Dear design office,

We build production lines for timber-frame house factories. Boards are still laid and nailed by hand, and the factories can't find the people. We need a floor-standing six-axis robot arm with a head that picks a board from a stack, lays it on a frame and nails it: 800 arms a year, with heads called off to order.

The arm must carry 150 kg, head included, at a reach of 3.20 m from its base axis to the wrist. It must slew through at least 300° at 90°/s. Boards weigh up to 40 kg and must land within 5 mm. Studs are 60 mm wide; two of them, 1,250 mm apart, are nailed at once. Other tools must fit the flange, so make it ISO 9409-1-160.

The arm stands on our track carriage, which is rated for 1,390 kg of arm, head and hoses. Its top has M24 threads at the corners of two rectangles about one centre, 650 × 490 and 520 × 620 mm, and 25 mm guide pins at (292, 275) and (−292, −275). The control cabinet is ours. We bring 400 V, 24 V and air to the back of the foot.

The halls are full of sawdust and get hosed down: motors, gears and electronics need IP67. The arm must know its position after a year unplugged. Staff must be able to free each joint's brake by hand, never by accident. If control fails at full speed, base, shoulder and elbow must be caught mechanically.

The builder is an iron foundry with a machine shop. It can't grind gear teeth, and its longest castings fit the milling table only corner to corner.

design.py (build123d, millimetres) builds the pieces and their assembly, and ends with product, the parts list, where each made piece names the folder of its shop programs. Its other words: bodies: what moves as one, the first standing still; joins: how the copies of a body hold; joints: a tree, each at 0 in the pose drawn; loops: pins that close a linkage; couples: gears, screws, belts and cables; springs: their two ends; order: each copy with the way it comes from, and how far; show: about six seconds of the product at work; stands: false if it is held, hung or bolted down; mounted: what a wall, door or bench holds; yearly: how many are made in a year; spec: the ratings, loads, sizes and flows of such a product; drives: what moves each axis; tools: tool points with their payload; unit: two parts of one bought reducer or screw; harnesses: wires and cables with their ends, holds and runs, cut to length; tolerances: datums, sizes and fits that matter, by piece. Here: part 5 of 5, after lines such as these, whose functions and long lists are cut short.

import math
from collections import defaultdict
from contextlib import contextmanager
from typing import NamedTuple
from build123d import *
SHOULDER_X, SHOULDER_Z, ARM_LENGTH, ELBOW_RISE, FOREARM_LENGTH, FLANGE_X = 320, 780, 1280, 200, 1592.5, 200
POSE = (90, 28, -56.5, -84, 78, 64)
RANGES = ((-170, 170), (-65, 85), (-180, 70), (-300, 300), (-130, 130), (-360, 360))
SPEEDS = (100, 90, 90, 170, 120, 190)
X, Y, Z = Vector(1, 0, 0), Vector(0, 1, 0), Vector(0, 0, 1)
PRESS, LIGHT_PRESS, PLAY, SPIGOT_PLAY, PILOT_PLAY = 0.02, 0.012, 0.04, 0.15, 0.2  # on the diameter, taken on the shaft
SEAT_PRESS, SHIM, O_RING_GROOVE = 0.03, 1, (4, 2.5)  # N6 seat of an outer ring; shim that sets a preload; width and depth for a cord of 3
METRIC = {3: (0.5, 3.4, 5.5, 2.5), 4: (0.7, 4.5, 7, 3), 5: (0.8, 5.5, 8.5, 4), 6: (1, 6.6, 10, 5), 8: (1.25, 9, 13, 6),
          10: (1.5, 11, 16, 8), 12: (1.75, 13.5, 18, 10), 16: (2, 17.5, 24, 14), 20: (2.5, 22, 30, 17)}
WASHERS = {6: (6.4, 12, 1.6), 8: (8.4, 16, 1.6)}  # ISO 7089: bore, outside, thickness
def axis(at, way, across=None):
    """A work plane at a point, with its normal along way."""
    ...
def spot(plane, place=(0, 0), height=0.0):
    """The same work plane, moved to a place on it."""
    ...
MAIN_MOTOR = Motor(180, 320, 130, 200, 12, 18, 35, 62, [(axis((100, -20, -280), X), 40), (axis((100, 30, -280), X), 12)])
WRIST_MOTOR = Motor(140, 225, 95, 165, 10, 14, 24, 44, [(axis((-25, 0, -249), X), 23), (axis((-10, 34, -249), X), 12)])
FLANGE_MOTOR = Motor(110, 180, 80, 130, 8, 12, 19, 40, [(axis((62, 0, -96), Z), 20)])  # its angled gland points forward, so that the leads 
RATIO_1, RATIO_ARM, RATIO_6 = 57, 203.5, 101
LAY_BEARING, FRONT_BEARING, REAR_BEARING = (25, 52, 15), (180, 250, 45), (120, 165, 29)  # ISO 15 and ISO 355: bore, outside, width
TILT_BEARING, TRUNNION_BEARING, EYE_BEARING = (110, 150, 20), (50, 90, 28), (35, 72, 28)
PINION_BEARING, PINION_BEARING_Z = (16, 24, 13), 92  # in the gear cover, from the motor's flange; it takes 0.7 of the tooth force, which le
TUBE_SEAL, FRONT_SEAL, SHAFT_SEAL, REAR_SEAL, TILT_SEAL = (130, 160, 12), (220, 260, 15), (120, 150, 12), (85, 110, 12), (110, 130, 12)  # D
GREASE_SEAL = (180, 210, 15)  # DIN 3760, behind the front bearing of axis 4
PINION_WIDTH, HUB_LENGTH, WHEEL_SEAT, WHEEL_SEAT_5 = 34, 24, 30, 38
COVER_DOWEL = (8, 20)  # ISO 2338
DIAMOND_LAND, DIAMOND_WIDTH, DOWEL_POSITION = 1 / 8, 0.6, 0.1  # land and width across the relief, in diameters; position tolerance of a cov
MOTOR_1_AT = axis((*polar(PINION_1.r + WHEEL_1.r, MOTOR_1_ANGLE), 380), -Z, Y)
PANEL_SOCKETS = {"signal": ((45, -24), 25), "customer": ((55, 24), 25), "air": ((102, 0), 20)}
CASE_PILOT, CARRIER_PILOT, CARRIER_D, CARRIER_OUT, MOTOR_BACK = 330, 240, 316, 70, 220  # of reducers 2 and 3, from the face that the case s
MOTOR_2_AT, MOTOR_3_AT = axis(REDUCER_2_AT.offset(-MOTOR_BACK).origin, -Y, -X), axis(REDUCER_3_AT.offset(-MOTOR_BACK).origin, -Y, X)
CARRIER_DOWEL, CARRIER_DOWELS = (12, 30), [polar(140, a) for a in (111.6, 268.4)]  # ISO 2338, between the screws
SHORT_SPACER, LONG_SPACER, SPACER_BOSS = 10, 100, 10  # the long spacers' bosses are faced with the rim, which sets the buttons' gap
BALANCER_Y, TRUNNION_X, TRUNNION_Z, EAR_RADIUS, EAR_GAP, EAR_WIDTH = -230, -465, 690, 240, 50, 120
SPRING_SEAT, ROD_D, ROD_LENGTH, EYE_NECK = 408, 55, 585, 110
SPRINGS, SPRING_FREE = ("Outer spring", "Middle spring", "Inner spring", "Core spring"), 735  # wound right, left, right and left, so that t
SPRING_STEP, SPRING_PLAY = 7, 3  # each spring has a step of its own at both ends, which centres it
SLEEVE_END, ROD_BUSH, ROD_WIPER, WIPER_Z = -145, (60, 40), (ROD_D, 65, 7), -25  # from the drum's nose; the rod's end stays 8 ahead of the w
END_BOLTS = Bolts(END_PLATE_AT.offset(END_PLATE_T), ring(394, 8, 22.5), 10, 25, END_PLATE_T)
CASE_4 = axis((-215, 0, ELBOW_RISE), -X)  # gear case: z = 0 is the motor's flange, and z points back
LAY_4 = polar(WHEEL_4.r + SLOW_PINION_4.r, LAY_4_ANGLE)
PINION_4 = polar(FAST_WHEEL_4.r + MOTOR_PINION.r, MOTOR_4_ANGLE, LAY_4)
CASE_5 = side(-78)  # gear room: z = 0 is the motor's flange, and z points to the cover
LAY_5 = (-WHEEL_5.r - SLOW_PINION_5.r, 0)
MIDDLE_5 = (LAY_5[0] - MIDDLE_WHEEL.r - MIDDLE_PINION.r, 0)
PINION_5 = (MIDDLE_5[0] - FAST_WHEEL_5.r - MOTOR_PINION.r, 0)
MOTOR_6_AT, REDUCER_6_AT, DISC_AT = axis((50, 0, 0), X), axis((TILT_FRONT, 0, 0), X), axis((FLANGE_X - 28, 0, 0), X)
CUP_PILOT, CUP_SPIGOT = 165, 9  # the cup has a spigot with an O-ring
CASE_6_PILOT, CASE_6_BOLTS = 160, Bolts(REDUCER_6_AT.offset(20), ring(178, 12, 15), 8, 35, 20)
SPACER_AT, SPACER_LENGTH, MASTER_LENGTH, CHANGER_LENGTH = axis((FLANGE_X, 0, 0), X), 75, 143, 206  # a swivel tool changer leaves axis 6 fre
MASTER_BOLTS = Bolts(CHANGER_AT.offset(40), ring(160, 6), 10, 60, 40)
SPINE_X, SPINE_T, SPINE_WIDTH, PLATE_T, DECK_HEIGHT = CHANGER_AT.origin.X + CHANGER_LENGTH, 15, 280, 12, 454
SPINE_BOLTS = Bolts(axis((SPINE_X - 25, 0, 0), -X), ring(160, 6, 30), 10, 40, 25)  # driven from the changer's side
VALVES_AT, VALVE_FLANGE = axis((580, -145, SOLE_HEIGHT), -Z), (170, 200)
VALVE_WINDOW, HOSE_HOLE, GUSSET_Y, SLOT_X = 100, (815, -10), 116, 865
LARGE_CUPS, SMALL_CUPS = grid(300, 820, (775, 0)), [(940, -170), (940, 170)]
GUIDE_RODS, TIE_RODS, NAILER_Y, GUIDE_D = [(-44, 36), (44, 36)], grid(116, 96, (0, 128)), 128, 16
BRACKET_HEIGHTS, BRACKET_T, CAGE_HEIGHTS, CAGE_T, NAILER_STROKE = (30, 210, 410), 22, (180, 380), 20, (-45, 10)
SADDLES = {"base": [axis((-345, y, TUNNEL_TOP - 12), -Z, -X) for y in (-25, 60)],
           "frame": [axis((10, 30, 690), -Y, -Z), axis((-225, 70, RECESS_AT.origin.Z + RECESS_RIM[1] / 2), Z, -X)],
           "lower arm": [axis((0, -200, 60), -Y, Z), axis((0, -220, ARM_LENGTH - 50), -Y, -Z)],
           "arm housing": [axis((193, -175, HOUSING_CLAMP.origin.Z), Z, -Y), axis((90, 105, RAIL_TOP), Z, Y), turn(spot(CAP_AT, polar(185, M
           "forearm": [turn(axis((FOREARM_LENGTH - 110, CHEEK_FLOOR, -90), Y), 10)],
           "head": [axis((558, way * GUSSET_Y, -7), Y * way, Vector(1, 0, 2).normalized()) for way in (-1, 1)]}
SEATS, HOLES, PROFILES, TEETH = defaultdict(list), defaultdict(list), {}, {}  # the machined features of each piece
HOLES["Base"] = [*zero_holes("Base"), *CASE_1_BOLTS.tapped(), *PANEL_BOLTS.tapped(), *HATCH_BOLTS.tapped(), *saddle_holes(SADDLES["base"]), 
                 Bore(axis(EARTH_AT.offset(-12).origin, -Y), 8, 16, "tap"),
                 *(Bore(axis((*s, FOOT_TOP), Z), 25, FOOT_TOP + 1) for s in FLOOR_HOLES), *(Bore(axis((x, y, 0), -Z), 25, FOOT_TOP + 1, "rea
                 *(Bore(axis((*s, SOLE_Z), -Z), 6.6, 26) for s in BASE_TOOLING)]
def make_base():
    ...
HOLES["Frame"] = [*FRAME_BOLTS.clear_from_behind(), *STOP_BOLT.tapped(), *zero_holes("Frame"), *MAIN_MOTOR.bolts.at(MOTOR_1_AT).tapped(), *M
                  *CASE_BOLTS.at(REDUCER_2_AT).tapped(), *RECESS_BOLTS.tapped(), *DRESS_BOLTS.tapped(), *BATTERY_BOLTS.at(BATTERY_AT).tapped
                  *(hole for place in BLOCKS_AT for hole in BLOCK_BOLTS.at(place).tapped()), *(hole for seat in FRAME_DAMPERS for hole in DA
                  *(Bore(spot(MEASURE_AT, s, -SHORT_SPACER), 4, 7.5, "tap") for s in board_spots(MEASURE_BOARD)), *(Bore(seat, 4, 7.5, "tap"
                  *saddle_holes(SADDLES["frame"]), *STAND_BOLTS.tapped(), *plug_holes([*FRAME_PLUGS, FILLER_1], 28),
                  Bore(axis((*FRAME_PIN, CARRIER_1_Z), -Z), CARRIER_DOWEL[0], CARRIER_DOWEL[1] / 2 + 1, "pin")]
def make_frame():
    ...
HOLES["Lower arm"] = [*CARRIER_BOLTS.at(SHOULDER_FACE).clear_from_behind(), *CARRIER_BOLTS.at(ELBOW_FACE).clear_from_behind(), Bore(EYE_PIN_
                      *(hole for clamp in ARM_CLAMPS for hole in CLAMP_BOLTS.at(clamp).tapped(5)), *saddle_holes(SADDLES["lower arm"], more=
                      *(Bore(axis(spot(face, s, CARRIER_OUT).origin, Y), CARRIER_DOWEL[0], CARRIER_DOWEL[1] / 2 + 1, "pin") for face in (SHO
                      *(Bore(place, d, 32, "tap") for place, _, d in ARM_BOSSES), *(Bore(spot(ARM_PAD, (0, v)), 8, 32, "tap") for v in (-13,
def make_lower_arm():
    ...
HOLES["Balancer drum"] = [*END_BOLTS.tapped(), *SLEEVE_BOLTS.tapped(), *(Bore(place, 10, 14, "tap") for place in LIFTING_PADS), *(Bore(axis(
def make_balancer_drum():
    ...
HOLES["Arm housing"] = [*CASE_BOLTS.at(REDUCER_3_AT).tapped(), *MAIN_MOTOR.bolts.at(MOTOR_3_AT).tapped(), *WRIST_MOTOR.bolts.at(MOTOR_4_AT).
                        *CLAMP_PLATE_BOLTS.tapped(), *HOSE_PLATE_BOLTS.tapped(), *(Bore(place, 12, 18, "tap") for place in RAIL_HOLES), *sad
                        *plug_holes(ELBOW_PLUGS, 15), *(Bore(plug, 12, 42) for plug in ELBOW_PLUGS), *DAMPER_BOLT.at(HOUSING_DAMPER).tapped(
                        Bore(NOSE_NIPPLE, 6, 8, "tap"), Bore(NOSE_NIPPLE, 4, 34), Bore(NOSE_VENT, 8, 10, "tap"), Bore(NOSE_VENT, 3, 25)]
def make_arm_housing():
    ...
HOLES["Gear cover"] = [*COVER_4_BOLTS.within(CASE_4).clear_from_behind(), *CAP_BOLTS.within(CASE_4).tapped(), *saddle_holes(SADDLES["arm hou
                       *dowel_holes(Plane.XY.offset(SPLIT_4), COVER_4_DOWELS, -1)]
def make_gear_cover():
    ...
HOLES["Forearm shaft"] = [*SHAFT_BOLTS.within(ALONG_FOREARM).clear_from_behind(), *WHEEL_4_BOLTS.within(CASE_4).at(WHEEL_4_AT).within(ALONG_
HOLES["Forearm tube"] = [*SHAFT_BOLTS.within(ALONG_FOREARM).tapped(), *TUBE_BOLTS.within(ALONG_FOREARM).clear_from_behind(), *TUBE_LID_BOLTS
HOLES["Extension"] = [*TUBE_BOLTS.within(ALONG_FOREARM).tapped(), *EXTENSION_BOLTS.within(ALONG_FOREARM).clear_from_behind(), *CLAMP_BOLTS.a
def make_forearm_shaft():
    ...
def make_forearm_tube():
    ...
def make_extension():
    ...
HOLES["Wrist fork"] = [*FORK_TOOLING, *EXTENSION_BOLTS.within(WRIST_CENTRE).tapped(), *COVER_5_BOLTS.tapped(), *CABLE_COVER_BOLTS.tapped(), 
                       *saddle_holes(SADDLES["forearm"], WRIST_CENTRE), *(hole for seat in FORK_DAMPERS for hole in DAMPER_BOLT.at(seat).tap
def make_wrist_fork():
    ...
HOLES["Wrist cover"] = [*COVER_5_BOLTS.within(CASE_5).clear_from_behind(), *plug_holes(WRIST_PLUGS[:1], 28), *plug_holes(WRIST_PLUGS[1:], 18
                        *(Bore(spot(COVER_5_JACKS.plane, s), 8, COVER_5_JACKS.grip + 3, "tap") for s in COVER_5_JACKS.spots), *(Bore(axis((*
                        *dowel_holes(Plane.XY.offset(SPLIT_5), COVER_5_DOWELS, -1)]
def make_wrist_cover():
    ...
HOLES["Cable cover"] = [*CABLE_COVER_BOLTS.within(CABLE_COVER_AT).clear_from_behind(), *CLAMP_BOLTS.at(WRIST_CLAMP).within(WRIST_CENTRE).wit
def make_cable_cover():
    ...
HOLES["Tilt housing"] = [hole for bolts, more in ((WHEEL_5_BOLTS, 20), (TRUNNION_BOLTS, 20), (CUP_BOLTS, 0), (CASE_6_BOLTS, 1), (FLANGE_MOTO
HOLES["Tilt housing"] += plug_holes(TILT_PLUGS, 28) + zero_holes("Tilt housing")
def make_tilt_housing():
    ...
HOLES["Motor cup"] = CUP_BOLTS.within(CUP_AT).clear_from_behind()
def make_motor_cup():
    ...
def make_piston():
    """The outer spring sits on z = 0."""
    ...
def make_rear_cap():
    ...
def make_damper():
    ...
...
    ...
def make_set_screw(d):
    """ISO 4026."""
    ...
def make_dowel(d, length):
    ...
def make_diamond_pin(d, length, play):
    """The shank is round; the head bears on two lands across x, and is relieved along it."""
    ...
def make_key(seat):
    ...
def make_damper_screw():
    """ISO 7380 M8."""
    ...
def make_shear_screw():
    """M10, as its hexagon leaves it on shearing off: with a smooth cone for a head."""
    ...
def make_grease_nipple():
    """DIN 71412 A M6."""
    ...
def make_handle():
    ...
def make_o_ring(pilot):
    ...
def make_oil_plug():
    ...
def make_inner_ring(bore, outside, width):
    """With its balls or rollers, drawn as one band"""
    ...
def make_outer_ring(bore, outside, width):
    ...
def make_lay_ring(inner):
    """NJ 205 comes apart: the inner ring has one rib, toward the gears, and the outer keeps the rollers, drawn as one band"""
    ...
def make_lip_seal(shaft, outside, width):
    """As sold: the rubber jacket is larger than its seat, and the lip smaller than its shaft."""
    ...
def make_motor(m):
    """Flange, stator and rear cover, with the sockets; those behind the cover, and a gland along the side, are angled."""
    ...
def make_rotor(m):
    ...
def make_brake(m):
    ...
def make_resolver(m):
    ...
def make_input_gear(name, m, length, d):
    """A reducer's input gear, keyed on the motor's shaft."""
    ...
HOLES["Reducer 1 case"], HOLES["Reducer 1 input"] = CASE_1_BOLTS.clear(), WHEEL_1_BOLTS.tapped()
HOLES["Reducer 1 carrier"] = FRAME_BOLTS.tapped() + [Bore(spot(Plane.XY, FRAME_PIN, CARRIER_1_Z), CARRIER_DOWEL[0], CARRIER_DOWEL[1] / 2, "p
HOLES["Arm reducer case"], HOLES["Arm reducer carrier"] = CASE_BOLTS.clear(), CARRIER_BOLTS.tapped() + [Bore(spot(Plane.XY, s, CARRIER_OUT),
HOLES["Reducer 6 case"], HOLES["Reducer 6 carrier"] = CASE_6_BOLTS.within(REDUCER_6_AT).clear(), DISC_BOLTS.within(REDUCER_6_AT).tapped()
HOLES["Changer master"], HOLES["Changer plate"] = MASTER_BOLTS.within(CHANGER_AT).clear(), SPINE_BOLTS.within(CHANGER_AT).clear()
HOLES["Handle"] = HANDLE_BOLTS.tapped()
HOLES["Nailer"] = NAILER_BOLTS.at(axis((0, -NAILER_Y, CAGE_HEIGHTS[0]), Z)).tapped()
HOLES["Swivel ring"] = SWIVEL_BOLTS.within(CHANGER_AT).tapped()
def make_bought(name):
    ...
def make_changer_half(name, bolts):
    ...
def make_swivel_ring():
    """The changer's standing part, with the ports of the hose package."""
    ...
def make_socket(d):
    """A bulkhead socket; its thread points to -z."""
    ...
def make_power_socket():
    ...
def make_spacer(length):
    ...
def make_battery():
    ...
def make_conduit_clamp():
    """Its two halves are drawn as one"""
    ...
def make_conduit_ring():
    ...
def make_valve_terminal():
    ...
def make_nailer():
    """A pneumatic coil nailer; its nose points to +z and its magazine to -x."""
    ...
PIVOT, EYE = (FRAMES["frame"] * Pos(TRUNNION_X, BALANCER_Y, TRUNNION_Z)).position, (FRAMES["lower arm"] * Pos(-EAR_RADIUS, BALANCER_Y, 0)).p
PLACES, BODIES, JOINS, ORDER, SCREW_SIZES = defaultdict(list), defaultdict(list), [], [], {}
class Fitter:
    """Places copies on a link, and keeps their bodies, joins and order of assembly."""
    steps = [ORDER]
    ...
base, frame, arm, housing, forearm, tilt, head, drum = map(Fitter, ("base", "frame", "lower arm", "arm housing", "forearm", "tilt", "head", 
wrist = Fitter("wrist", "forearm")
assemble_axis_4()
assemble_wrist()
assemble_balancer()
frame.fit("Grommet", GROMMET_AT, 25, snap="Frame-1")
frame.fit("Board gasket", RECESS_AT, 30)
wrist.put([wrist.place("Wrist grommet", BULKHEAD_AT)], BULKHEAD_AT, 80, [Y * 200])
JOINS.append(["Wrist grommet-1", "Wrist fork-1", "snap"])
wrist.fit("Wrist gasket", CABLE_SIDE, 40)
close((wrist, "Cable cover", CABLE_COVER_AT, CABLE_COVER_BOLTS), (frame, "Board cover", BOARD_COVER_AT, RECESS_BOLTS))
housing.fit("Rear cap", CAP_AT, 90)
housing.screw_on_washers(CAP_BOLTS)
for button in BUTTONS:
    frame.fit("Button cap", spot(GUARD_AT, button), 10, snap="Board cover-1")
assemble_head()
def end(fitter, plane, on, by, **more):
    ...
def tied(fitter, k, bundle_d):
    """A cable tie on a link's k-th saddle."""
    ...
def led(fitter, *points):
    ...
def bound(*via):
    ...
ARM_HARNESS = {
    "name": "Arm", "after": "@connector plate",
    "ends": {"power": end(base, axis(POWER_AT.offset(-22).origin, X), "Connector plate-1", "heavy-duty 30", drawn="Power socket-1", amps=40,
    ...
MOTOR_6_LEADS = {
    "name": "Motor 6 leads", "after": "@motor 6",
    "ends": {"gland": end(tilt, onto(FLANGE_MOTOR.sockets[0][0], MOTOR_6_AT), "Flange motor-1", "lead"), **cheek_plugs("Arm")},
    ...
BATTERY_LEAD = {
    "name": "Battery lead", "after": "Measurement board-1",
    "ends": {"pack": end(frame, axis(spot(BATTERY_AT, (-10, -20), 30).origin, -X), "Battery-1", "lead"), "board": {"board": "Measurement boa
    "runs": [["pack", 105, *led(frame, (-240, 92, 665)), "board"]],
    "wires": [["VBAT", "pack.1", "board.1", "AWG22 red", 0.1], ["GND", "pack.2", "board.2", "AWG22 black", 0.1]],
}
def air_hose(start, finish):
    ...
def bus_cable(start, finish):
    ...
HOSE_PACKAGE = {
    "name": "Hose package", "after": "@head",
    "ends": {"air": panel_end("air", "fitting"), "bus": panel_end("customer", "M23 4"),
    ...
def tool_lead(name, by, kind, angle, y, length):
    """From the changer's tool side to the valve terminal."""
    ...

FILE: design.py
def head_hoses(number, way, trunk):
    """Air and vacuum for one half of the head, laid while it is open; the cylinder has a hose for each way. The outer hoses are passed through the shroud as it goes on."""
    slide = Fitter(f"nailer {number}")
    cups = {f"{kind}-{k}": s for kind, spots in (("Large cup", LARGE_CUPS), ("Small cup", SMALL_CUPS)) for k, s in enumerate(spots, 1) if s[1] * way > 0}
    users = {**{copy: end(head, axis((*s, DECK_HEIGHT - PLATE_T), -Z), copy, "fitting") for copy, s in cups.items()},
             "cylinder": end(slide, axis((0, 55, BRACKET_HEIGHTS[0] + BRACKET_T + 8), Y), f"Cylinder-{number}", "fitting", after="Shroud-1", pitch=14, row=list(slide.at(Plane.XY).x_dir)),
             "nailer": end(slide, axis((-way * 210, NAILER_Y, CAGE_HEIGHTS[0] + CAGE_T + 14), -Z), f"Nailer-{number}", "fitting", after="Shroud-1")}
    wall = (HOSE_HOLE[0], way * 420, HOSE_HOLE[1])
    length = lambda s: round(math.dist((*s, DECK_HEIGHT), SADDLES["head"][number - 1].origin) + 50, -1)
    return {"name": f"Head hoses {number}", "after": "Valve terminal-1",
            "ends": {"valves": end(head, axis(VALVES_AT.origin + Y * way * 16, Z), "Valve terminal-1", "fitting", pitch=14, row=list(head.at(Plane.XY).x_dir)), **users},
            "holds": {"gusset": tied(head, number - 1, 23)},
            "runs": [bound("valves", trunk, "gusset"), *(["gusset", length(s), *led(head, (*s, 300)), copy] for copy, s in cups.items()),
                     ["gusset", 750, *led(head, (720, way * 260, 50), wall, (850, way * 550, -10), (900, way * 610, 30)), "cylinder"],
                     ["gusset", 935, *led(head, (720, way * 260, 60), wall, (800, way * 540, -70), (720, way * 620, -10)), "nailer"]],
            "cables": [{"kind": "blue PU air hose, 6 bore", "d": 8, "from": "valves", "to": user} for user in [*users, "cylinder"]]}


HARNESSES = [ARM_HARNESS, MOTOR_6_LEADS, BATTERY_LEAD, HOSE_PACKAGE, tool_lead("Tool hose", "fitting", air_hose, 245, -160, 400), tool_lead("Tool cable", "M12 4", bus_cable, 262, -130, 340), head_hoses(1, -1, 335), head_hoses(2, 1, 440)]


# ================================================================ pieces
PAINT, DARK, STEEL, ZINC = "#d4d5d2 paint", "#5c646b paint", "steel", "zinc steel"
IRON, CAST_ALUMINIUM, ALUMINIUM = "ductile iron", "aluminium A356", "aluminium 6061-T6"
GEAR_STEEL, SHEET_STEEL, PLATE_STEEL = "case-hardening steel 16MnCr5", "mild steel S235", "structural steel S355"
MADE = [(IRON, PAINT, "Base, Frame, Lower arm, Balancer drum, Arm housing, Forearm tube, Extension, Tilt housing, Bearing block, Rod eye"), (IRON, "cast iron", "Forearm shaft, Piston"),
        (CAST_ALUMINIUM, PAINT, "Wrist fork, Gear cover, Wrist cover, Cable cover, Motor cup"), (GEAR_STEEL, STEEL, ", ".join(TEETH)),
        ("alloy steel 42CrMo4", STEEL, "Eye pin, Trunnion, Tool disc"), ("steel C45", PAINT, "Guide sleeve"), (SHEET_STEEL, STEEL, "Cable tube, Eye spacer, Damper plate"),
        ("hardened shaft steel", STEEL, "Balancer rod, Guide rod"), ("spring steel", "blackened steel", ", ".join(SPRINGS)),
        (SHEET_STEEL, PAINT, "Connector plate, Base cover, Board cover, Balancer lid, Tube lid, Stop pin"), (PLATE_STEEL, PAINT, "End plate, Cable stand"),
        (PLATE_STEEL, DARK, "Dress bracket, Clamp angle"), (PLATE_STEEL, ZINC, "Cable saddle, Hose plate, Clamp plate, Swivel stop"),
        (ALUMINIUM, "aluminium", "Tool spacer, Head spine, Head sole, Head gusset, Head rib, Head deck, Nailer plate, Guide bracket, Cage plate, Tie rod, Button guard"),
        ("acetal (POM)", "black plastic", "Cable drum"), ("ABS", "black plastic", "Rear cap"), ("ABS", "#eeece6 plastic", "Shroud"), ("rubber NBR", "black rubber", "Damper, Board gasket, Wrist gasket"), ("FR4", "green plastic", "Measurement board, Brake board")]
MOTORS = {"Main": (MAIN_MOTOR, "AC servo motor 400 V 6 kW 40 Nm, 24 V brake, resolver and PTC", 27000), "Wrist": (WRIST_MOTOR, "AC servo motor 400 V 3.6 kW 18 Nm, 24 V brake, resolver and PTC", 13000),
          "Flange": (FLANGE_MOTOR, "AC servo motor 400 V 2.2 kW 7 Nm, 24 V brake, resolver and PTC", 7000)}
BEARINGS = {"Lay bearing": ("cylindrical roller bearing NJ 205 C3, 25x52x15", 140), "Front bearing": ("taper roller bearing 32936, 180x250x45", 6600), "Rear bearing": ("taper roller bearing 32924, 120x165x29", 1800),
            "Tilt bearing": ("sealed angular contact ball bearing 71922, 110x150x20", 860), "Trunnion bearing": ("sealed spherical roller bearing BS2-2210-2RS with grease groove, 50x90x28", 700), "Eye bearing": ("sealed spherical roller bearing BS2-2207-2RS with grease groove, 35x72x28", 520)}
REDUCER_1, ARM_REDUCER, REDUCER_6 = (f"{kind} cycloidal reducer with main bearings, {torque} Nm, ratio {ratio}" for kind, torque, ratio in (("hollow", 5000, RATIO_1), ("two-stage", 7000, RATIO_ARM), ("compact", 800, RATIO_6)))


def thread(d, start, end, male=False, pitch=None):
    return {"male": male, "d": d, "pitch": pitch or METRIC[d][0], "from": list(start), "to": list(end)}


def stud(d, start, end, pitch=None):
    return [thread(d, Z * start, Z * end, True, pitch)]


def bought(name, grams, finish=STEEL, material="steel", threads=()):
    return {"bought": name, "grams": grams, "finish": finish, "material": material, **({"threads": threads} if threads else {})}


PIECES = {name: {"folder": name.lower().replace(" ", "_"), "material": material, "finish": finish} for material, finish, names in MADE for name in names.split(", ")}
PIECES |= {name: {"bought": name.replace("Screw", "ISO4762")} for name in SCREW_SIZES}
for kind, (m, name, grams) in MOTORS.items():
    PIECES |= {f"{kind} {part}": bought(name, round(grams * share), finish) for part, share, finish in (("motor", 0.62, PAINT), ("rotor", 0.26, STEEL), ("brake", 0.1, "blackened steel"), ("resolver", 0.02, "copper"))}
PILOTS = {**{kind: m.pilot for kind, (m, *_) in MOTORS.items()}, "Arm reducer": CASE_PILOT, "Reducer 6": CASE_6_PILOT, "Cup": CUP_PILOT}
PIECES |= {f"{kind} O-ring": {"bought": f"ORING {pilot - 2 * O_RING_GROOVE[1]:g}x3"} for kind, pilot in PILOTS.items()}
PIECES |= {f"{kind} {part}": bought(name, grams * share) for kind, (name, grams) in BEARINGS.items() for part, share in zip(("inner", "outer"), (0.25, 0.75) if kind == "Lay bearing" else (0.5, 0.5))}
PIECES |= {name: bought("radial shaft seal DIN 3760 {}x{}x{}".format(*size), size[0], "black rubber", "rubber FKM") for name, size in (("Tube seal", TUBE_SEAL), ("Front seal", FRONT_SEAL), ("Grease seal", GREASE_SEAL), ("Shaft seal", SHAFT_SEAL), ("Rear seal", REAR_SEAL), ("Tilt seal", TILT_SEAL))}
PIECES |= {f"Lock nut M{d}": bought(f"lock nut M{d}x1.5", round(d * d / 42), "nickel", "brass", [thread(d, Z * 6, Z * 0, pitch=1.5)]) for _, d in PANEL_SOCKETS.values()}
PIECES |= {
    "Reducer 1 case": bought(REDUCER_1, 42000, PAINT), "Reducer 1 carrier": bought(REDUCER_1, 62000), "Reducer 1 input": bought(REDUCER_1, 6000),
    "Arm reducer case": bought(ARM_REDUCER, 18000, PAINT), "Arm reducer carrier": bought(ARM_REDUCER, 42000), "Arm reducer input": bought(ARM_REDUCER, 1500),
    "Reducer 6 case": bought(REDUCER_6, 4500, "blackened steel"), "Reducer 6 carrier": bought(REDUCER_6, 6000), "Reducer 6 input": bought(REDUCER_6, 250),
    "Cover dowel": {"bought": "ISO2338 8x20"}, "Carrier dowel": {"bought": "ISO2338 12x30"}, "Damper screw": {"bought": "ISO7380 M8x16"}, "Grease nipple": bought("grease nipple DIN 71412 A M6", 3, ZINC, threads=stud(6, 0, -5.5)),
    **{f"{kind} diamond pin": bought("diamond locating pin {}x{}, hardened".format(*size), grams) for kind, size, grams in (("Cover", COVER_DOWEL, 6), ("Carrier", CARRIER_DOWEL, 19))},
    "Shear screw": bought("shear-off screw M10x25 with cone head, class 8.8", 22, ZINC, threads=stud(10, 0, -END_BOLTS.length)),
    "Rod wiper": bought("rod wiper {}x{}x{}".format(*ROD_WIPER), 12, "black rubber", "rubber NBR"), "Wrist grommet": bought("split sealing grommet 50 mm with strain relief, for 6 cables", 35, "black rubber", "rubber NBR"),
    "Pinion bearing": bought("needle roller bearing RNA 4901, {}x{}x{}".format(*PINION_BEARING), 17),
    "Handle": bought("bow handle 76 mm, M6", 45, "aluminium", "aluminium"), "Key 5": bought("parallel key DIN 6885 A 10x8x22", 12),
    "Key": bought("parallel key DIN 6885 A 8x7x20", 8), "Cross pin": {"bought": "ISO2338 6x36"}, "Flange dowel": {"bought": "ISO2338 12x30"}, "Rod stud": bought("stud DIN 976 M20x70, class 10.9", 150, threads=stud(20, 0, -70)),
    "Shim 4": bought("peelable shim ring 120x134x1", 22), "Shim 5": bought("peelable shim ring 110x122x1", 17), "Earth screw": {"bought": "ISO4762 M8x12"}, "Cup nut": {"bought": "ISO4035 M16"},
    "Nut M6": {"bought": "ISO4032 M6"}, "Nut M8": {"bought": "ISO4032 M8"}, "Oil plug": bought("oil plug M20x1.5 with sealant on its thread", 50, "blackened steel", threads=stud(20, 0, -12, 1.5)),
    "Rod bush": bought("wrapped plain bush ISO 3547 55x60x40", 140, "bronze", "bronze"), "Guide bush": bought("wrapped plain bush ISO 3547 16x18x20", 8, "bronze", "bronze"),
    "Battery": bought("lithium battery pack 7.2 V 8.5 Ah with fuse, not rechargeable", 160, "black plastic", "ABS"), "Button cap": bought("sealing cap 14 mm with plunger, 3 mm stroke", 1, "black rubber", "silicone"),
    **{name: bought(f"hexagon spacer M4x{length}, male and female", length / 3, "nickel", "brass", stud(4, -length, -length - 6) + [thread(4, Z * 0, Z * -8)]) for name, length in (("Short spacer", SHORT_SPACER), ("Long spacer", LONG_SPACER))},
    "Power socket": bought("heavy-duty bulkhead connector, size 24 B, with modules of 690 V 40 A", 420, "aluminium", "aluminium"), "Signal socket": bought("bulkhead signal connector M23, 6 poles", 70, "nickel", "zinc", stud(25, 0, -22, 1.5)),
    "Customer socket": bought("bulkhead bus connector M23, 4 poles", 70, "nickel", "zinc", stud(25, 0, -22, 1.5)), "Air socket": bought("bulkhead air fitting 16 bar", 60, "nickel", "brass", stud(20, 0, -22, 1.5)),
    "Set screw": {"bought": "ISO4026 M6x8"}, "Blanking screw": {"bought": "ISO4026 M8x8"}, **{f"Washer M{d}": {"bought": f"ISO7089 M{d}"} for d in WASHERS}, "Grommet": bought("split sealing grommet 64 mm for 14 cables", 50, "black rubber", "rubber NBR"),
    "Conduit ring": bought("conduit guide ring, 76 bore", 130, "black plastic", "PA6"),
    "Conduit clamp": bought("split conduit clamp, 74 bore", 450, "aluminium", "aluminium"),
    **{name: bought("swivel tool changer 300 kg, with rotary union and slip rings", grams, "aluminium", "aluminium") for name, grams in (("Changer master", 10000), ("Swivel ring", 4000), ("Changer plate", 4000))},
    "Valve terminal": bought("valve terminal 24 V with bus node and vacuum ejectors", 4200, "aluminium", "aluminium"), "Nailer": bought("pneumatic coil nailer with contact trigger, 7 bar", 5500, "#2b2d30 paint", "aluminium"),
    "Large cup": bought("bellows suction cup 230 mm", 1300, "black rubber", "aluminium", stud(16, 0, -24)), "Small cup": bought("suction cup 80 mm", 120, "black rubber", "aluminium", stud(16, 0, -24)),
    "Cylinder": bought("double-acting air cylinder 32x55, ports at the foot", 260, "aluminium", "aluminium", stud(10, 0, -14)), "Cylinder rod": bought("double-acting air cylinder 32x55, ports at the foot", 90, threads=stud(10, 126, 142)),
}

for name, holes in HOLES.items():
    tapped = [thread(h.d, h.plane.origin, h.plane.offset(-h.depth).origin) for h in holes if h.kind == "tap"]
    if tapped and "bought" in PIECES[name]:
        PIECES[name]["threads"] = tapped


def copies(name, piece):
    return [place * piece for place in PLACES[name]]


def hinge(name, on, moves, fitter, plane, **more):
    place = fitter.at(plane)
    return {"name": name, "type": "hinge", "on": on, "moves": moves, "at": list(place.origin), "axis": list(place.z_dir), **more}


def main_axis(number, on, moves, way):
    return hinge(f"axis {number}", on, moves, Fitter(moves), axis((0, 0, 0), way), range=[limit - POSE[number - 1] for limit in RANGES[number - 1]])


def mesh(follows, drive, pinion, wheel):
    ratio = TEETH[wheel.rpartition("-")[0]][0].teeth / TEETH[pinion.rpartition("-")[0]][0].teeth
    return {"follows": follows, "drive": drive, "ratio": -ratio, "between": [pinion, wheel]}


def dowelled(name):
    """The tolerances of the dowel holes in a gear case or its cover; the datums are the joint face and the round dowel's hole."""
    holes = [h for h in HOLES[name] if h.kind == "ream"]
    walls = [list(spot(h.plane, (h.d / 2, 0), -h.depth / 2).origin) for h in holes]
    return {"datums": [list(spot(holes[0].plane, (0, COVER_DOWEL[0] / 2 + 3)).origin), walls[0]],
            "features": [{"at": wall, "size": "H7", "position": DOWEL_POSITION} for wall in walls]}


def go(seconds, *angles, nailers=0):
    return {"move": {**{f"axis {k + 1}": a - POSE[k] for k, a in enumerate(angles)}, "nailer 1": nailers, "nailer 2": nailers}, "seconds": seconds}


if __name__ == "__main__":
    assembly = Compound(children=[
        *copies("Base", make_base()),  # Base
        *copies("Cable saddle", make_cable_saddle()),  # Cable saddle
        *copies("Oil plug", make_oil_plug()),  # Oil plug
        *copies("Washer M8", plain_ring(*WASHERS[8])),  # Washer M8
        *copies("Earth screw", make_screw(8, 12)),  # Earth screw
        *copies("Cable tube", make_cable_tube()),  # Cable tube
        *copies("Reducer 1 case", make_bought("Reducer 1 case")),  # Reducer 1 case
        *copies("Reducer 1 carrier", make_bought("Reducer 1 carrier")),  # Reducer 1 carrier
        *copies("Reducer 1 input", make_bought("Reducer 1 input")),  # Reducer 1 input
        *copies("Centre wheel", make_centre_wheel()),  # Centre wheel
        *copies("Frame", make_frame()),  # Frame
        *copies("Tube seal", make_lip_seal(*TUBE_SEAL)),  # Tube seal
        *copies("Stop pin", make_stop_pin()),  # Stop pin
        *copies("Main motor", make_motor(MAIN_MOTOR)),  # Main motor
        *copies("Main rotor", make_rotor(MAIN_MOTOR)),  # Main rotor
        *copies("Main brake", make_brake(MAIN_MOTOR)),  # Main brake
        *copies("Main resolver", make_resolver(MAIN_MOTOR)),  # Main resolver
        *copies("Main O-ring", make_o_ring(PILOTS["Main"])),  # Main O-ring
        *copies("Pinion 1", make_pinion_1()),  # Pinion 1
        *copies("Set screw", make_set_screw(6)),  # Set screw
        *copies("Blanking screw", make_set_screw(8)),  # Blanking screw
        *copies("Cable stand", make_cable_stand()),  # Cable stand
        *copies("Damper", make_damper()),  # Damper
        *copies("Damper plate", make_damper_plate()),  # Damper plate
        *copies("Damper screw", make_damper_screw()),  # Damper screw
        *copies("Arm reducer case", make_bought("Arm reducer case")),  # Arm reducer case
        *copies("Arm reducer carrier", make_bought("Arm reducer carrier")),  # Arm reducer carrier
        *copies("Arm reducer O-ring", make_o_ring(PILOTS["Arm reducer"])),  # Arm reducer O-ring
        *copies("Lower arm", make_lower_arm()),  # Lower arm
        *copies("Arm reducer input", make_input_gear("Arm reducer input", MAIN_MOTOR, 212, 42)),  # Arm reducer input
        *copies("Arm housing", make_arm_housing()),  # Arm housing
        *copies("Grease seal", make_lip_seal(*GREASE_SEAL)),  # Grease seal
        *copies("Front bearing inner", make_inner_ring(*FRONT_BEARING)),  # Front bearing inner
        *copies("Front bearing outer", make_outer_ring(*FRONT_BEARING)),  # Front bearing outer
        *copies("Front seal", make_lip_seal(*FRONT_SEAL)),  # Front seal
        *copies("Forearm tube", make_forearm_tube()),  # Forearm tube
        *copies("Forearm shaft", make_forearm_shaft()),  # Forearm shaft
        *copies("Shaft seal", make_lip_seal(*SHAFT_SEAL)),  # Shaft seal
        *copies("Rear bearing inner", make_inner_ring(*REAR_BEARING)),  # Rear bearing inner
        *copies("Rear bearing outer", make_outer_ring(*REAR_BEARING)),  # Rear bearing outer
        *copies("Shim 4", plain_ring(REAR_BEARING[0] + 0.2, 134, SHIM)),  # Shim 4
        *copies("Lay bearing inner", make_lay_ring(inner=True)),  # Lay bearing inner
        *copies("Lay bearing outer", make_lay_ring(inner=False)),  # Lay bearing outer
        *copies("Wheel 4", make_wheel_4()),  # Wheel 4
        *copies("Layshaft", make_layshaft()),  # Layshaft
        *copies("Key", make_key(WHEEL_SEAT)),  # Key
        *copies("Fast wheel 4", make_fast_wheel_4()),  # Fast wheel 4
        *copies("Wrist motor", make_motor(WRIST_MOTOR)),  # Wrist motor
        *copies("Wrist rotor", make_rotor(WRIST_MOTOR)),  # Wrist rotor
        *copies("Wrist brake", make_brake(WRIST_MOTOR)),  # Wrist brake
        *copies("Wrist resolver", make_resolver(WRIST_MOTOR)),  # Wrist resolver
        *copies("Wrist O-ring", make_o_ring(PILOTS["Wrist"])),  # Wrist O-ring
        *copies("Motor pinion", make_motor_pinion()),  # Motor pinion
        *copies("Pinion bearing", plain_ring(PINION_JOURNAL + 0.02, *PINION_BEARING[1:])),  # Pinion bearing
        *copies("Cross pin", make_dowel(6, 36)),  # Cross pin
        *copies("Cover dowel", make_dowel(*COVER_DOWEL)),  # Cover dowel
        *copies("Carrier dowel", make_dowel(*CARRIER_DOWEL)),  # Carrier dowel
        *copies("Cover diamond pin", make_diamond_pin(*COVER_DOWEL, PLAY)),  # Cover diamond pin
        *copies("Carrier diamond pin", make_diamond_pin(*CARRIER_DOWEL, SPIGOT_PLAY)),  # Carrier diamond pin
        *copies("Gear cover", make_gear_cover()),  # Gear cover
        *copies("Rear seal", make_lip_seal(*REAR_SEAL)),  # Rear seal
        *copies("Clamp plate", make_clamp_plate()),  # Clamp plate
        *copies("Extension", make_extension()),  # Extension
        *copies("Wrist fork", make_wrist_fork()),  # Wrist fork
        *copies("Tilt seal", make_lip_seal(*TILT_SEAL)),  # Tilt seal
        *copies("Tilt bearing inner", make_inner_ring(*TILT_BEARING)),  # Tilt bearing inner
        *copies("Tilt bearing outer", make_outer_ring(*TILT_BEARING)),  # Tilt bearing outer
        *copies("Tilt housing", make_tilt_housing()),  # Tilt housing
        *copies("Reducer 6 case", make_bought("Reducer 6 case")),  # Reducer 6 case
        *copies("Reducer 6 carrier", make_bought("Reducer 6 carrier")),  # Reducer 6 carrier
        *copies("Reducer 6 O-ring", make_o_ring(PILOTS["Reducer 6"])),  # Reducer 6 O-ring
        *copies("Flange motor", make_motor(FLANGE_MOTOR)),  # Flange motor
        *copies("Flange rotor", make_rotor(FLANGE_MOTOR)),  # Flange rotor
        *copies("Flange brake", make_brake(FLANGE_MOTOR)),  # Flange brake
        *copies("Flange resolver", make_resolver(FLANGE_MOTOR)),  # Flange resolver
        *copies("Flange O-ring", make_o_ring(PILOTS["Flange"])),  # Flange O-ring
        *copies("Reducer 6 input", make_input_gear("Reducer 6 input", FLANGE_MOTOR, 76, 22)),  # Reducer 6 input
        *copies("Motor cup", make_motor_cup()),  # Motor cup
        *copies("Cup O-ring", make_o_ring(PILOTS["Cup"])),  # Cup O-ring
        *copies("Cable drum", make_cable_drum()),  # Cable drum
        *copies("Shim 5", plain_ring(TILT_BEARING[0] + 0.2, 122, SHIM)),  # Shim 5
        *copies("Trunnion", make_trunnion()),  # Trunnion
        *copies("Wheel 5", make_wheel_5()),  # Wheel 5
        *copies("Middle shaft", make_middle_shaft()),  # Middle shaft
        *copies("Fast wheel 5", make_fast_wheel_5()),  # Fast wheel 5
        *copies("Layshaft 5", make_layshaft_5()),  # Layshaft 5
        *copies("Key 5", make_key(WHEEL_SEAT_5)),  # Key 5
        *copies("Middle wheel", make_middle_wheel()),  # Middle wheel
        *copies("Wrist cover", make_wrist_cover()),  # Wrist cover
        *copies("Swivel stop", make_swivel_stop()),  # Swivel stop
        *copies("Tool disc", make_tool_disc()),  # Tool disc
        *copies("Balancer drum", make_balancer_drum()),  # Balancer drum
        *copies("Guide sleeve", make_guide_sleeve()),  # Guide sleeve
        *copies("Rod bush", plain_ring(ROD_D + 0.06, ROD_BUSH[0] + 2 * PRESS, ROD_BUSH[1])),  # Rod bush
        *copies("Rod wiper", make_bought("Rod wiper")),  # Rod wiper
        *copies("Outer spring", make_outer_spring()),  # Outer spring
        *copies("Middle spring", make_middle_spring()),  # Middle spring
        *copies("Inner spring", make_inner_spring()),  # Inner spring
        *copies("Core spring", make_core_spring()),  # Core spring
        *copies("Balancer rod", make_balancer_rod()),  # Balancer rod
        *copies("Piston", make_piston()),  # Piston
        *copies("Rod stud", round_part([(0, -70), (9.4, -70), (10, -69.4), (10, 0), (0, 0)])),  # Rod stud
        *copies("Rod eye", make_rod_eye()),  # Rod eye
        *copies("Eye bearing inner", make_inner_ring(*EYE_BEARING)),  # Eye bearing inner
        *copies("Eye bearing outer", make_outer_ring(*EYE_BEARING)),  # Eye bearing outer
        *copies("Eye spacer", make_eye_spacer()),  # Eye spacer
        *copies("End plate", make_end_plate()),  # End plate
        *copies("Shear screw", make_shear_screw()),  # Shear screw
        *copies("Trunnion bearing inner", make_inner_ring(*TRUNNION_BEARING)),  # Trunnion bearing inner
        *copies("Trunnion bearing outer", make_outer_ring(*TRUNNION_BEARING)),  # Trunnion bearing outer
        *copies("Bearing block", make_bearing_block()),  # Bearing block
        *copies("Grease nipple", make_grease_nipple()),  # Grease nipple
        *copies("Eye pin", make_eye_pin()),  # Eye pin
        *copies("Balancer lid", make_balancer_lid()),  # Balancer lid
        *copies("Battery", make_battery()),  # Battery
        *copies("Short spacer", make_spacer(SHORT_SPACER)),  # Short spacer
        *copies("Measurement board", make_measurement_board()),  # Measurement board
        *copies("Long spacer", make_spacer(LONG_SPACER)),  # Long spacer
        *copies("Brake board", make_brake_board()),  # Brake board
        *copies("Connector plate", make_connector_plate()),  # Connector plate
        *copies("Power socket", make_power_socket()),  # Power socket
        *copies("Signal socket", make_socket(PANEL_SOCKETS["signal"][1])),  # Signal socket
        *copies("Lock nut M25", make_nut(25, 30, 6)),  # Lock nut M25
        *copies("Customer socket", make_socket(PANEL_SOCKETS["customer"][1])),  # Customer socket
        *copies("Air socket", make_socket(PANEL_SOCKETS["air"][1])),  # Air socket
        *copies("Lock nut M20", make_nut(20, 24, 6)),  # Lock nut M20
        *copies("Grommet", make_bought("Grommet")),  # Grommet
        *copies("Wrist grommet", make_bought("Wrist grommet")),  # Wrist grommet
        *copies("Wrist gasket", make_wrist_gasket()),  # Wrist gasket
        *copies("Board gasket", make_board_gasket()),  # Board gasket
        *copies("Cable cover", make_cable_cover()),  # Cable cover
        *copies("Board cover", make_board_cover()),  # Board cover
        *copies("Rear cap", make_rear_cap()),  # Rear cap
        *copies("Washer M6", plain_ring(*WASHERS[6])),  # Washer M6
        *copies("Button cap", make_bought("Button cap")),  # Button cap
        *copies("Button guard", make_button_guard()),  # Button guard
        *copies("Dress bracket", make_dress_bracket()),  # Dress bracket
        *copies("Clamp angle", make_clamp_angle()),  # Clamp angle
        *copies("Nut M6", make_nut(6, 10, 5.2)),  # Nut M6
        *copies("Conduit clamp", make_conduit_clamp()),  # Conduit clamp
        *copies("Nut M8", make_nut(8, 13, 6.8)),  # Nut M8
        *copies("Conduit ring", make_conduit_ring()),  # Conduit ring
        *copies("Hose plate", make_hose_plate()),  # Hose plate
        *copies("Flange dowel", make_dowel(12, 30)),  # Flange dowel
        *copies("Tool spacer", make_tool_spacer()),  # Tool spacer
        *copies("Changer master", make_changer_half("Changer master", MASTER_BOLTS)),  # Changer master
        *copies("Swivel ring", make_swivel_ring()),  # Swivel ring
        *copies("Head deck", make_head_deck()),  # Head deck
        *copies("Head spine", make_head_spine()),  # Head spine
        *copies("Head sole", make_head_sole()),  # Head sole
        *copies("Head gusset", make_head_gusset()),  # Head gusset
        *copies("Head rib", make_head_rib()),  # Head rib
        *copies("Nailer plate", make_nailer_plate()),  # Nailer plate
        *copies("Large cup", make_bought("Large cup")),  # Large cup
        *copies("Small cup", make_bought("Small cup")),  # Small cup
        *copies("Cup nut", make_nut(16, 24, 8)),  # Cup nut
        *copies("Handle", make_handle()),  # Handle
        *copies("Shroud", make_shroud()),  # Shroud
        *copies("Valve terminal", make_valve_terminal()),  # Valve terminal
        *copies("Changer plate", make_changer_half("Changer plate", SPINE_BOLTS)),  # Changer plate
        *copies("Guide bracket", make_guide_bracket()),  # Guide bracket
        *copies("Cylinder", make_bought("Cylinder")),  # Cylinder
        *copies("Cylinder rod", make_bought("Cylinder rod")),  # Cylinder rod
        *copies("Cage plate", make_cage_plate()),  # Cage plate
        *copies("Guide bush", plain_ring(GUIDE_D + 0.06, GUIDE_D + 2.03, CAGE_T)),  # Guide bush
        *copies("Guide rod", make_guide_rod()),  # Guide rod
        *copies("Tie rod", make_tie_rod()),  # Tie rod
        *copies("Nailer", make_nailer()),  # Nailer
        *copies("Tube lid", make_tube_lid()),  # Tube lid
        *copies("Base cover", make_base_cover()),  # Base cover
        *copies("Screw M4x8", make_screw(4, 8)),  # Screw M4x8
        *copies("Screw M4x10", make_screw(4, 10)),  # Screw M4x10
        *copies("Screw M4x20", make_screw(4, 20)),  # Screw M4x20
        *copies("Screw M6x12", make_screw(6, 12)),  # Screw M6x12
        *copies("Screw M6x16", make_screw(6, 16)),  # Screw M6x16
        *copies("Screw M6x20", make_screw(6, 20)),  # Screw M6x20
        *copies("Screw M6x25", make_screw(6, 25)),  # Screw M6x25
        *copies("Screw M6x30", make_screw(6, 30)),  # Screw M6x30
        *copies("Screw M8x12", make_screw(8, 12)),  # Screw M8x12
        *copies("Screw M8x16", make_screw(8, 16)),  # Screw M8x16
        *copies("Screw M8x20", make_screw(8, 20)),  # Screw M8x20
        *copies("Screw M8x25", make_screw(8, 25)),  # Screw M8x25
        *copies("Screw M8x30", make_screw(8, 30)),  # Screw M8x30
        *copies("Screw M8x35", make_screw(8, 35)),  # Screw M8x35
        *copies("Screw M8x40", make_screw(8, 40)),  # Screw M8x40
        *copies("Screw M8x45", make_screw(8, 45)),  # Screw M8x45
        *copies("Screw M8x65", make_screw(8, 65)),  # Screw M8x65
        *copies("Screw M8x100", make_screw(8, 100)),  # Screw M8x100
        *copies("Screw M10x20", make_screw(10, 20)),  # Screw M10x20
        *copies("Screw M10x25", make_screw(10, 25)),  # Screw M10x25
        *copies("Screw M10x30", make_screw(10, 30)),  # Screw M10x30
        *copies("Screw M10x35", make_screw(10, 35)),  # Screw M10x35
        *copies("Screw M10x40", make_screw(10, 40)),  # Screw M10x40
        *copies("Screw M10x60", make_screw(10, 60)),  # Screw M10x60
        *copies("Screw M12x35", make_screw(12, 35)),  # Screw M12x35
        *copies("Screw M12x50", make_screw(12, 50)),  # Screw M12x50
        *copies("Screw M12x80", make_screw(12, 80)),  # Screw M12x80
        *copies("Screw M16x55", make_screw(16, 55)),  # Screw M16x55
        *copies("Screw M16x70", make_screw(16, 70)),  # Screw M16x70
        *copies("Screw M16x100", make_screw(16, 100)),  # Screw M16x100
        *copies("Screw M20x55", make_screw(20, 55)),  # Screw M20x55
    ])

SHORTEST = math.dist((SHOULDER_X, SHOULDER_Z), (TRUNNION_X, TRUNNION_Z)) - EAR_RADIUS
product = {
    "name": "Six-axis industrial robot, 150 kg at 3.20 m, with a board-laying head",
    "yearly": 800,
    "pieces": PIECES,
    "bodies": dict(BODIES),
    "joins": JOINS,

    "joints": [
        main_axis(1, "base", "frame", Z), main_axis(2, "frame", "lower arm", Y), main_axis(3, "lower arm", "arm housing", Y),
        main_axis(4, "arm housing", "forearm", X), main_axis(5, "forearm", "tilt", Y), main_axis(6, "tilt", "head", X),
        hinge("input 1", "frame", "input 1", frame, Plane.XY), hinge("rotor 1", "frame", "rotor 1", frame, axis(MOTOR_1_AT.origin, Z)),
        hinge("rotor 2", "frame", "rotor 2", frame, MOTOR_2_AT), hinge("rotor 3", "arm housing", "rotor 3", housing, MOTOR_3_AT),
        *(hinge(name, "arm housing", name, housing, axis(spot(CASE_4, s).origin, X)) for name, s in (("layshaft 4", LAY_4), ("rotor 4", PINION_4))),
        *(hinge(name, "forearm", name, wrist, axis(spot(CASE_5, s).origin, Y)) for name, s in (("layshaft 5", LAY_5), ("middle shaft 5", MIDDLE_5), ("rotor 5", PINION_5))),
        hinge("rotor 6", "tilt", "rotor 6", tilt, MOTOR_6_AT),
        hinge("balancer swing", "frame", "drum", drum, Plane.YZ, range=[-6, 31]),
        hinge("balancer stroke", "drum", "rod", drum, Plane.XY, type="slide", range=[d - eye_distance(POSE[1]) for d in (SHORTEST - 1, eye_distance(RANGES[1][1]) + 1)]),
        *(hinge(name, "head", name, Fitter(name), spot(Plane.XY, (0, 36), CAGE_HEIGHTS[0]), type="slide", range=list(NAILER_STROKE)) for name in ("nailer 1", "nailer 2")),
    ],
    # the pin of axis 1 and the dampers of axes 2, 3 and 5 are met only past the controller's ranges, so no stops are listed
    "loops": [{"between": ["rod", "lower arm"], "at": list(EYE), "axis": [0, 1, 0]}],
    "couples": [
        {"follows": "input 1", "drive": "axis 1", "ratio": RATIO_1, "between": ["Reducer 1 input-1", "Reducer 1 carrier-1"], "unit": True},
        mesh("rotor 1", "input 1", "Pinion 1-1", "Centre wheel-1"),
        *({"follows": f"rotor {k + 1}", "drive": f"axis {k + 1}", "ratio": way * RATIO_ARM, "between": [f"Arm reducer input-{k}", f"Arm reducer carrier-{k}"], "unit": True} for k, way in ((1, -1), (2, 1))),
        mesh("layshaft 4", "axis 4", "Layshaft-1", "Wheel 4-1"), mesh("rotor 4", "layshaft 4", "Motor pinion-1", "Fast wheel 4-1"),
        mesh("layshaft 5", "axis 5", "Layshaft 5-1", "Wheel 5-1"), mesh("middle shaft 5", "layshaft 5", "Middle shaft-1", "Middle wheel-1"), mesh("rotor 5", "middle shaft 5", "Motor pinion-2", "Fast wheel 5-1"),
        {"follows": "rotor 6", "drive": "axis 6", "ratio": RATIO_6, "between": ["Reducer 6 input-1", "Reducer 6 carrier-1"], "unit": True},
    ],
    "springs": [{"copy": f"{spring}-1", "from": ["drum", *led(drum, (0, 0, SPRING_SEAT + k * SPRING_STEP))], "to": ["rod", *led(drum, (0, 0, PISTON_Z + k * SPRING_STEP))]} for k, spring in enumerate(SPRINGS)],
    "drives": [  # the motor's standstill torque times the ratio and the gearing's efficiency, or the reducer's own rating where that is less
        *({"joint": f"axis {k + 1}", "by": [f"{kind} motor-{n}", f"{kind} rotor-{n}"], "rated": rated, "peak": peak, "speed": SPEEDS[k], "brake": True}
          for k, (kind, n, rated, peak) in enumerate((("Main", 1, 5000, 11400), ("Main", 2, 6900, 17500), ("Main", 3, 6900, 17500), ("Wrist", 1, 1135, 2800), ("Wrist", 2, 1430, 2800), ("Flange", 1, 570, 1400)))),
        *({"joint": f"nailer {k}", "by": [f"Cylinder-{k}", f"Cylinder rod-{k}"], "rated": 400, "peak": 480, "speed": 200} for k in (1, 2)),
    ],
    "tools": [{"on": "Tool disc-1", "at": list(head.at(SPACER_AT).origin), "payload_kg": 150}],
    "harnesses": HARNESSES,
    "tolerances": {name: dowelled(name) for name in ("Arm housing", "Gear cover", "Wrist fork", "Wrist cover")},
    "order": ORDER,
    "show": [go(2, 45, 10, 10, 0, -20, 180), go(1, 45, 35, 12, 0, -47, 180, nailers=-40), go(0.8, 45, 15, 10, 0, -25, 180, nailers=-40),
             go(1.6, -35, 45, 2, 0, -47, 180, nailers=-40), go(0.4, -35, 45, 2, 0, -47, 180, nailers=10), go(2, *POSE)],
    "stands": False,
    "mounted": ["Base-1"],
    "spec": {"grams": 1280e3 + 110e3, "ip": 67},
}
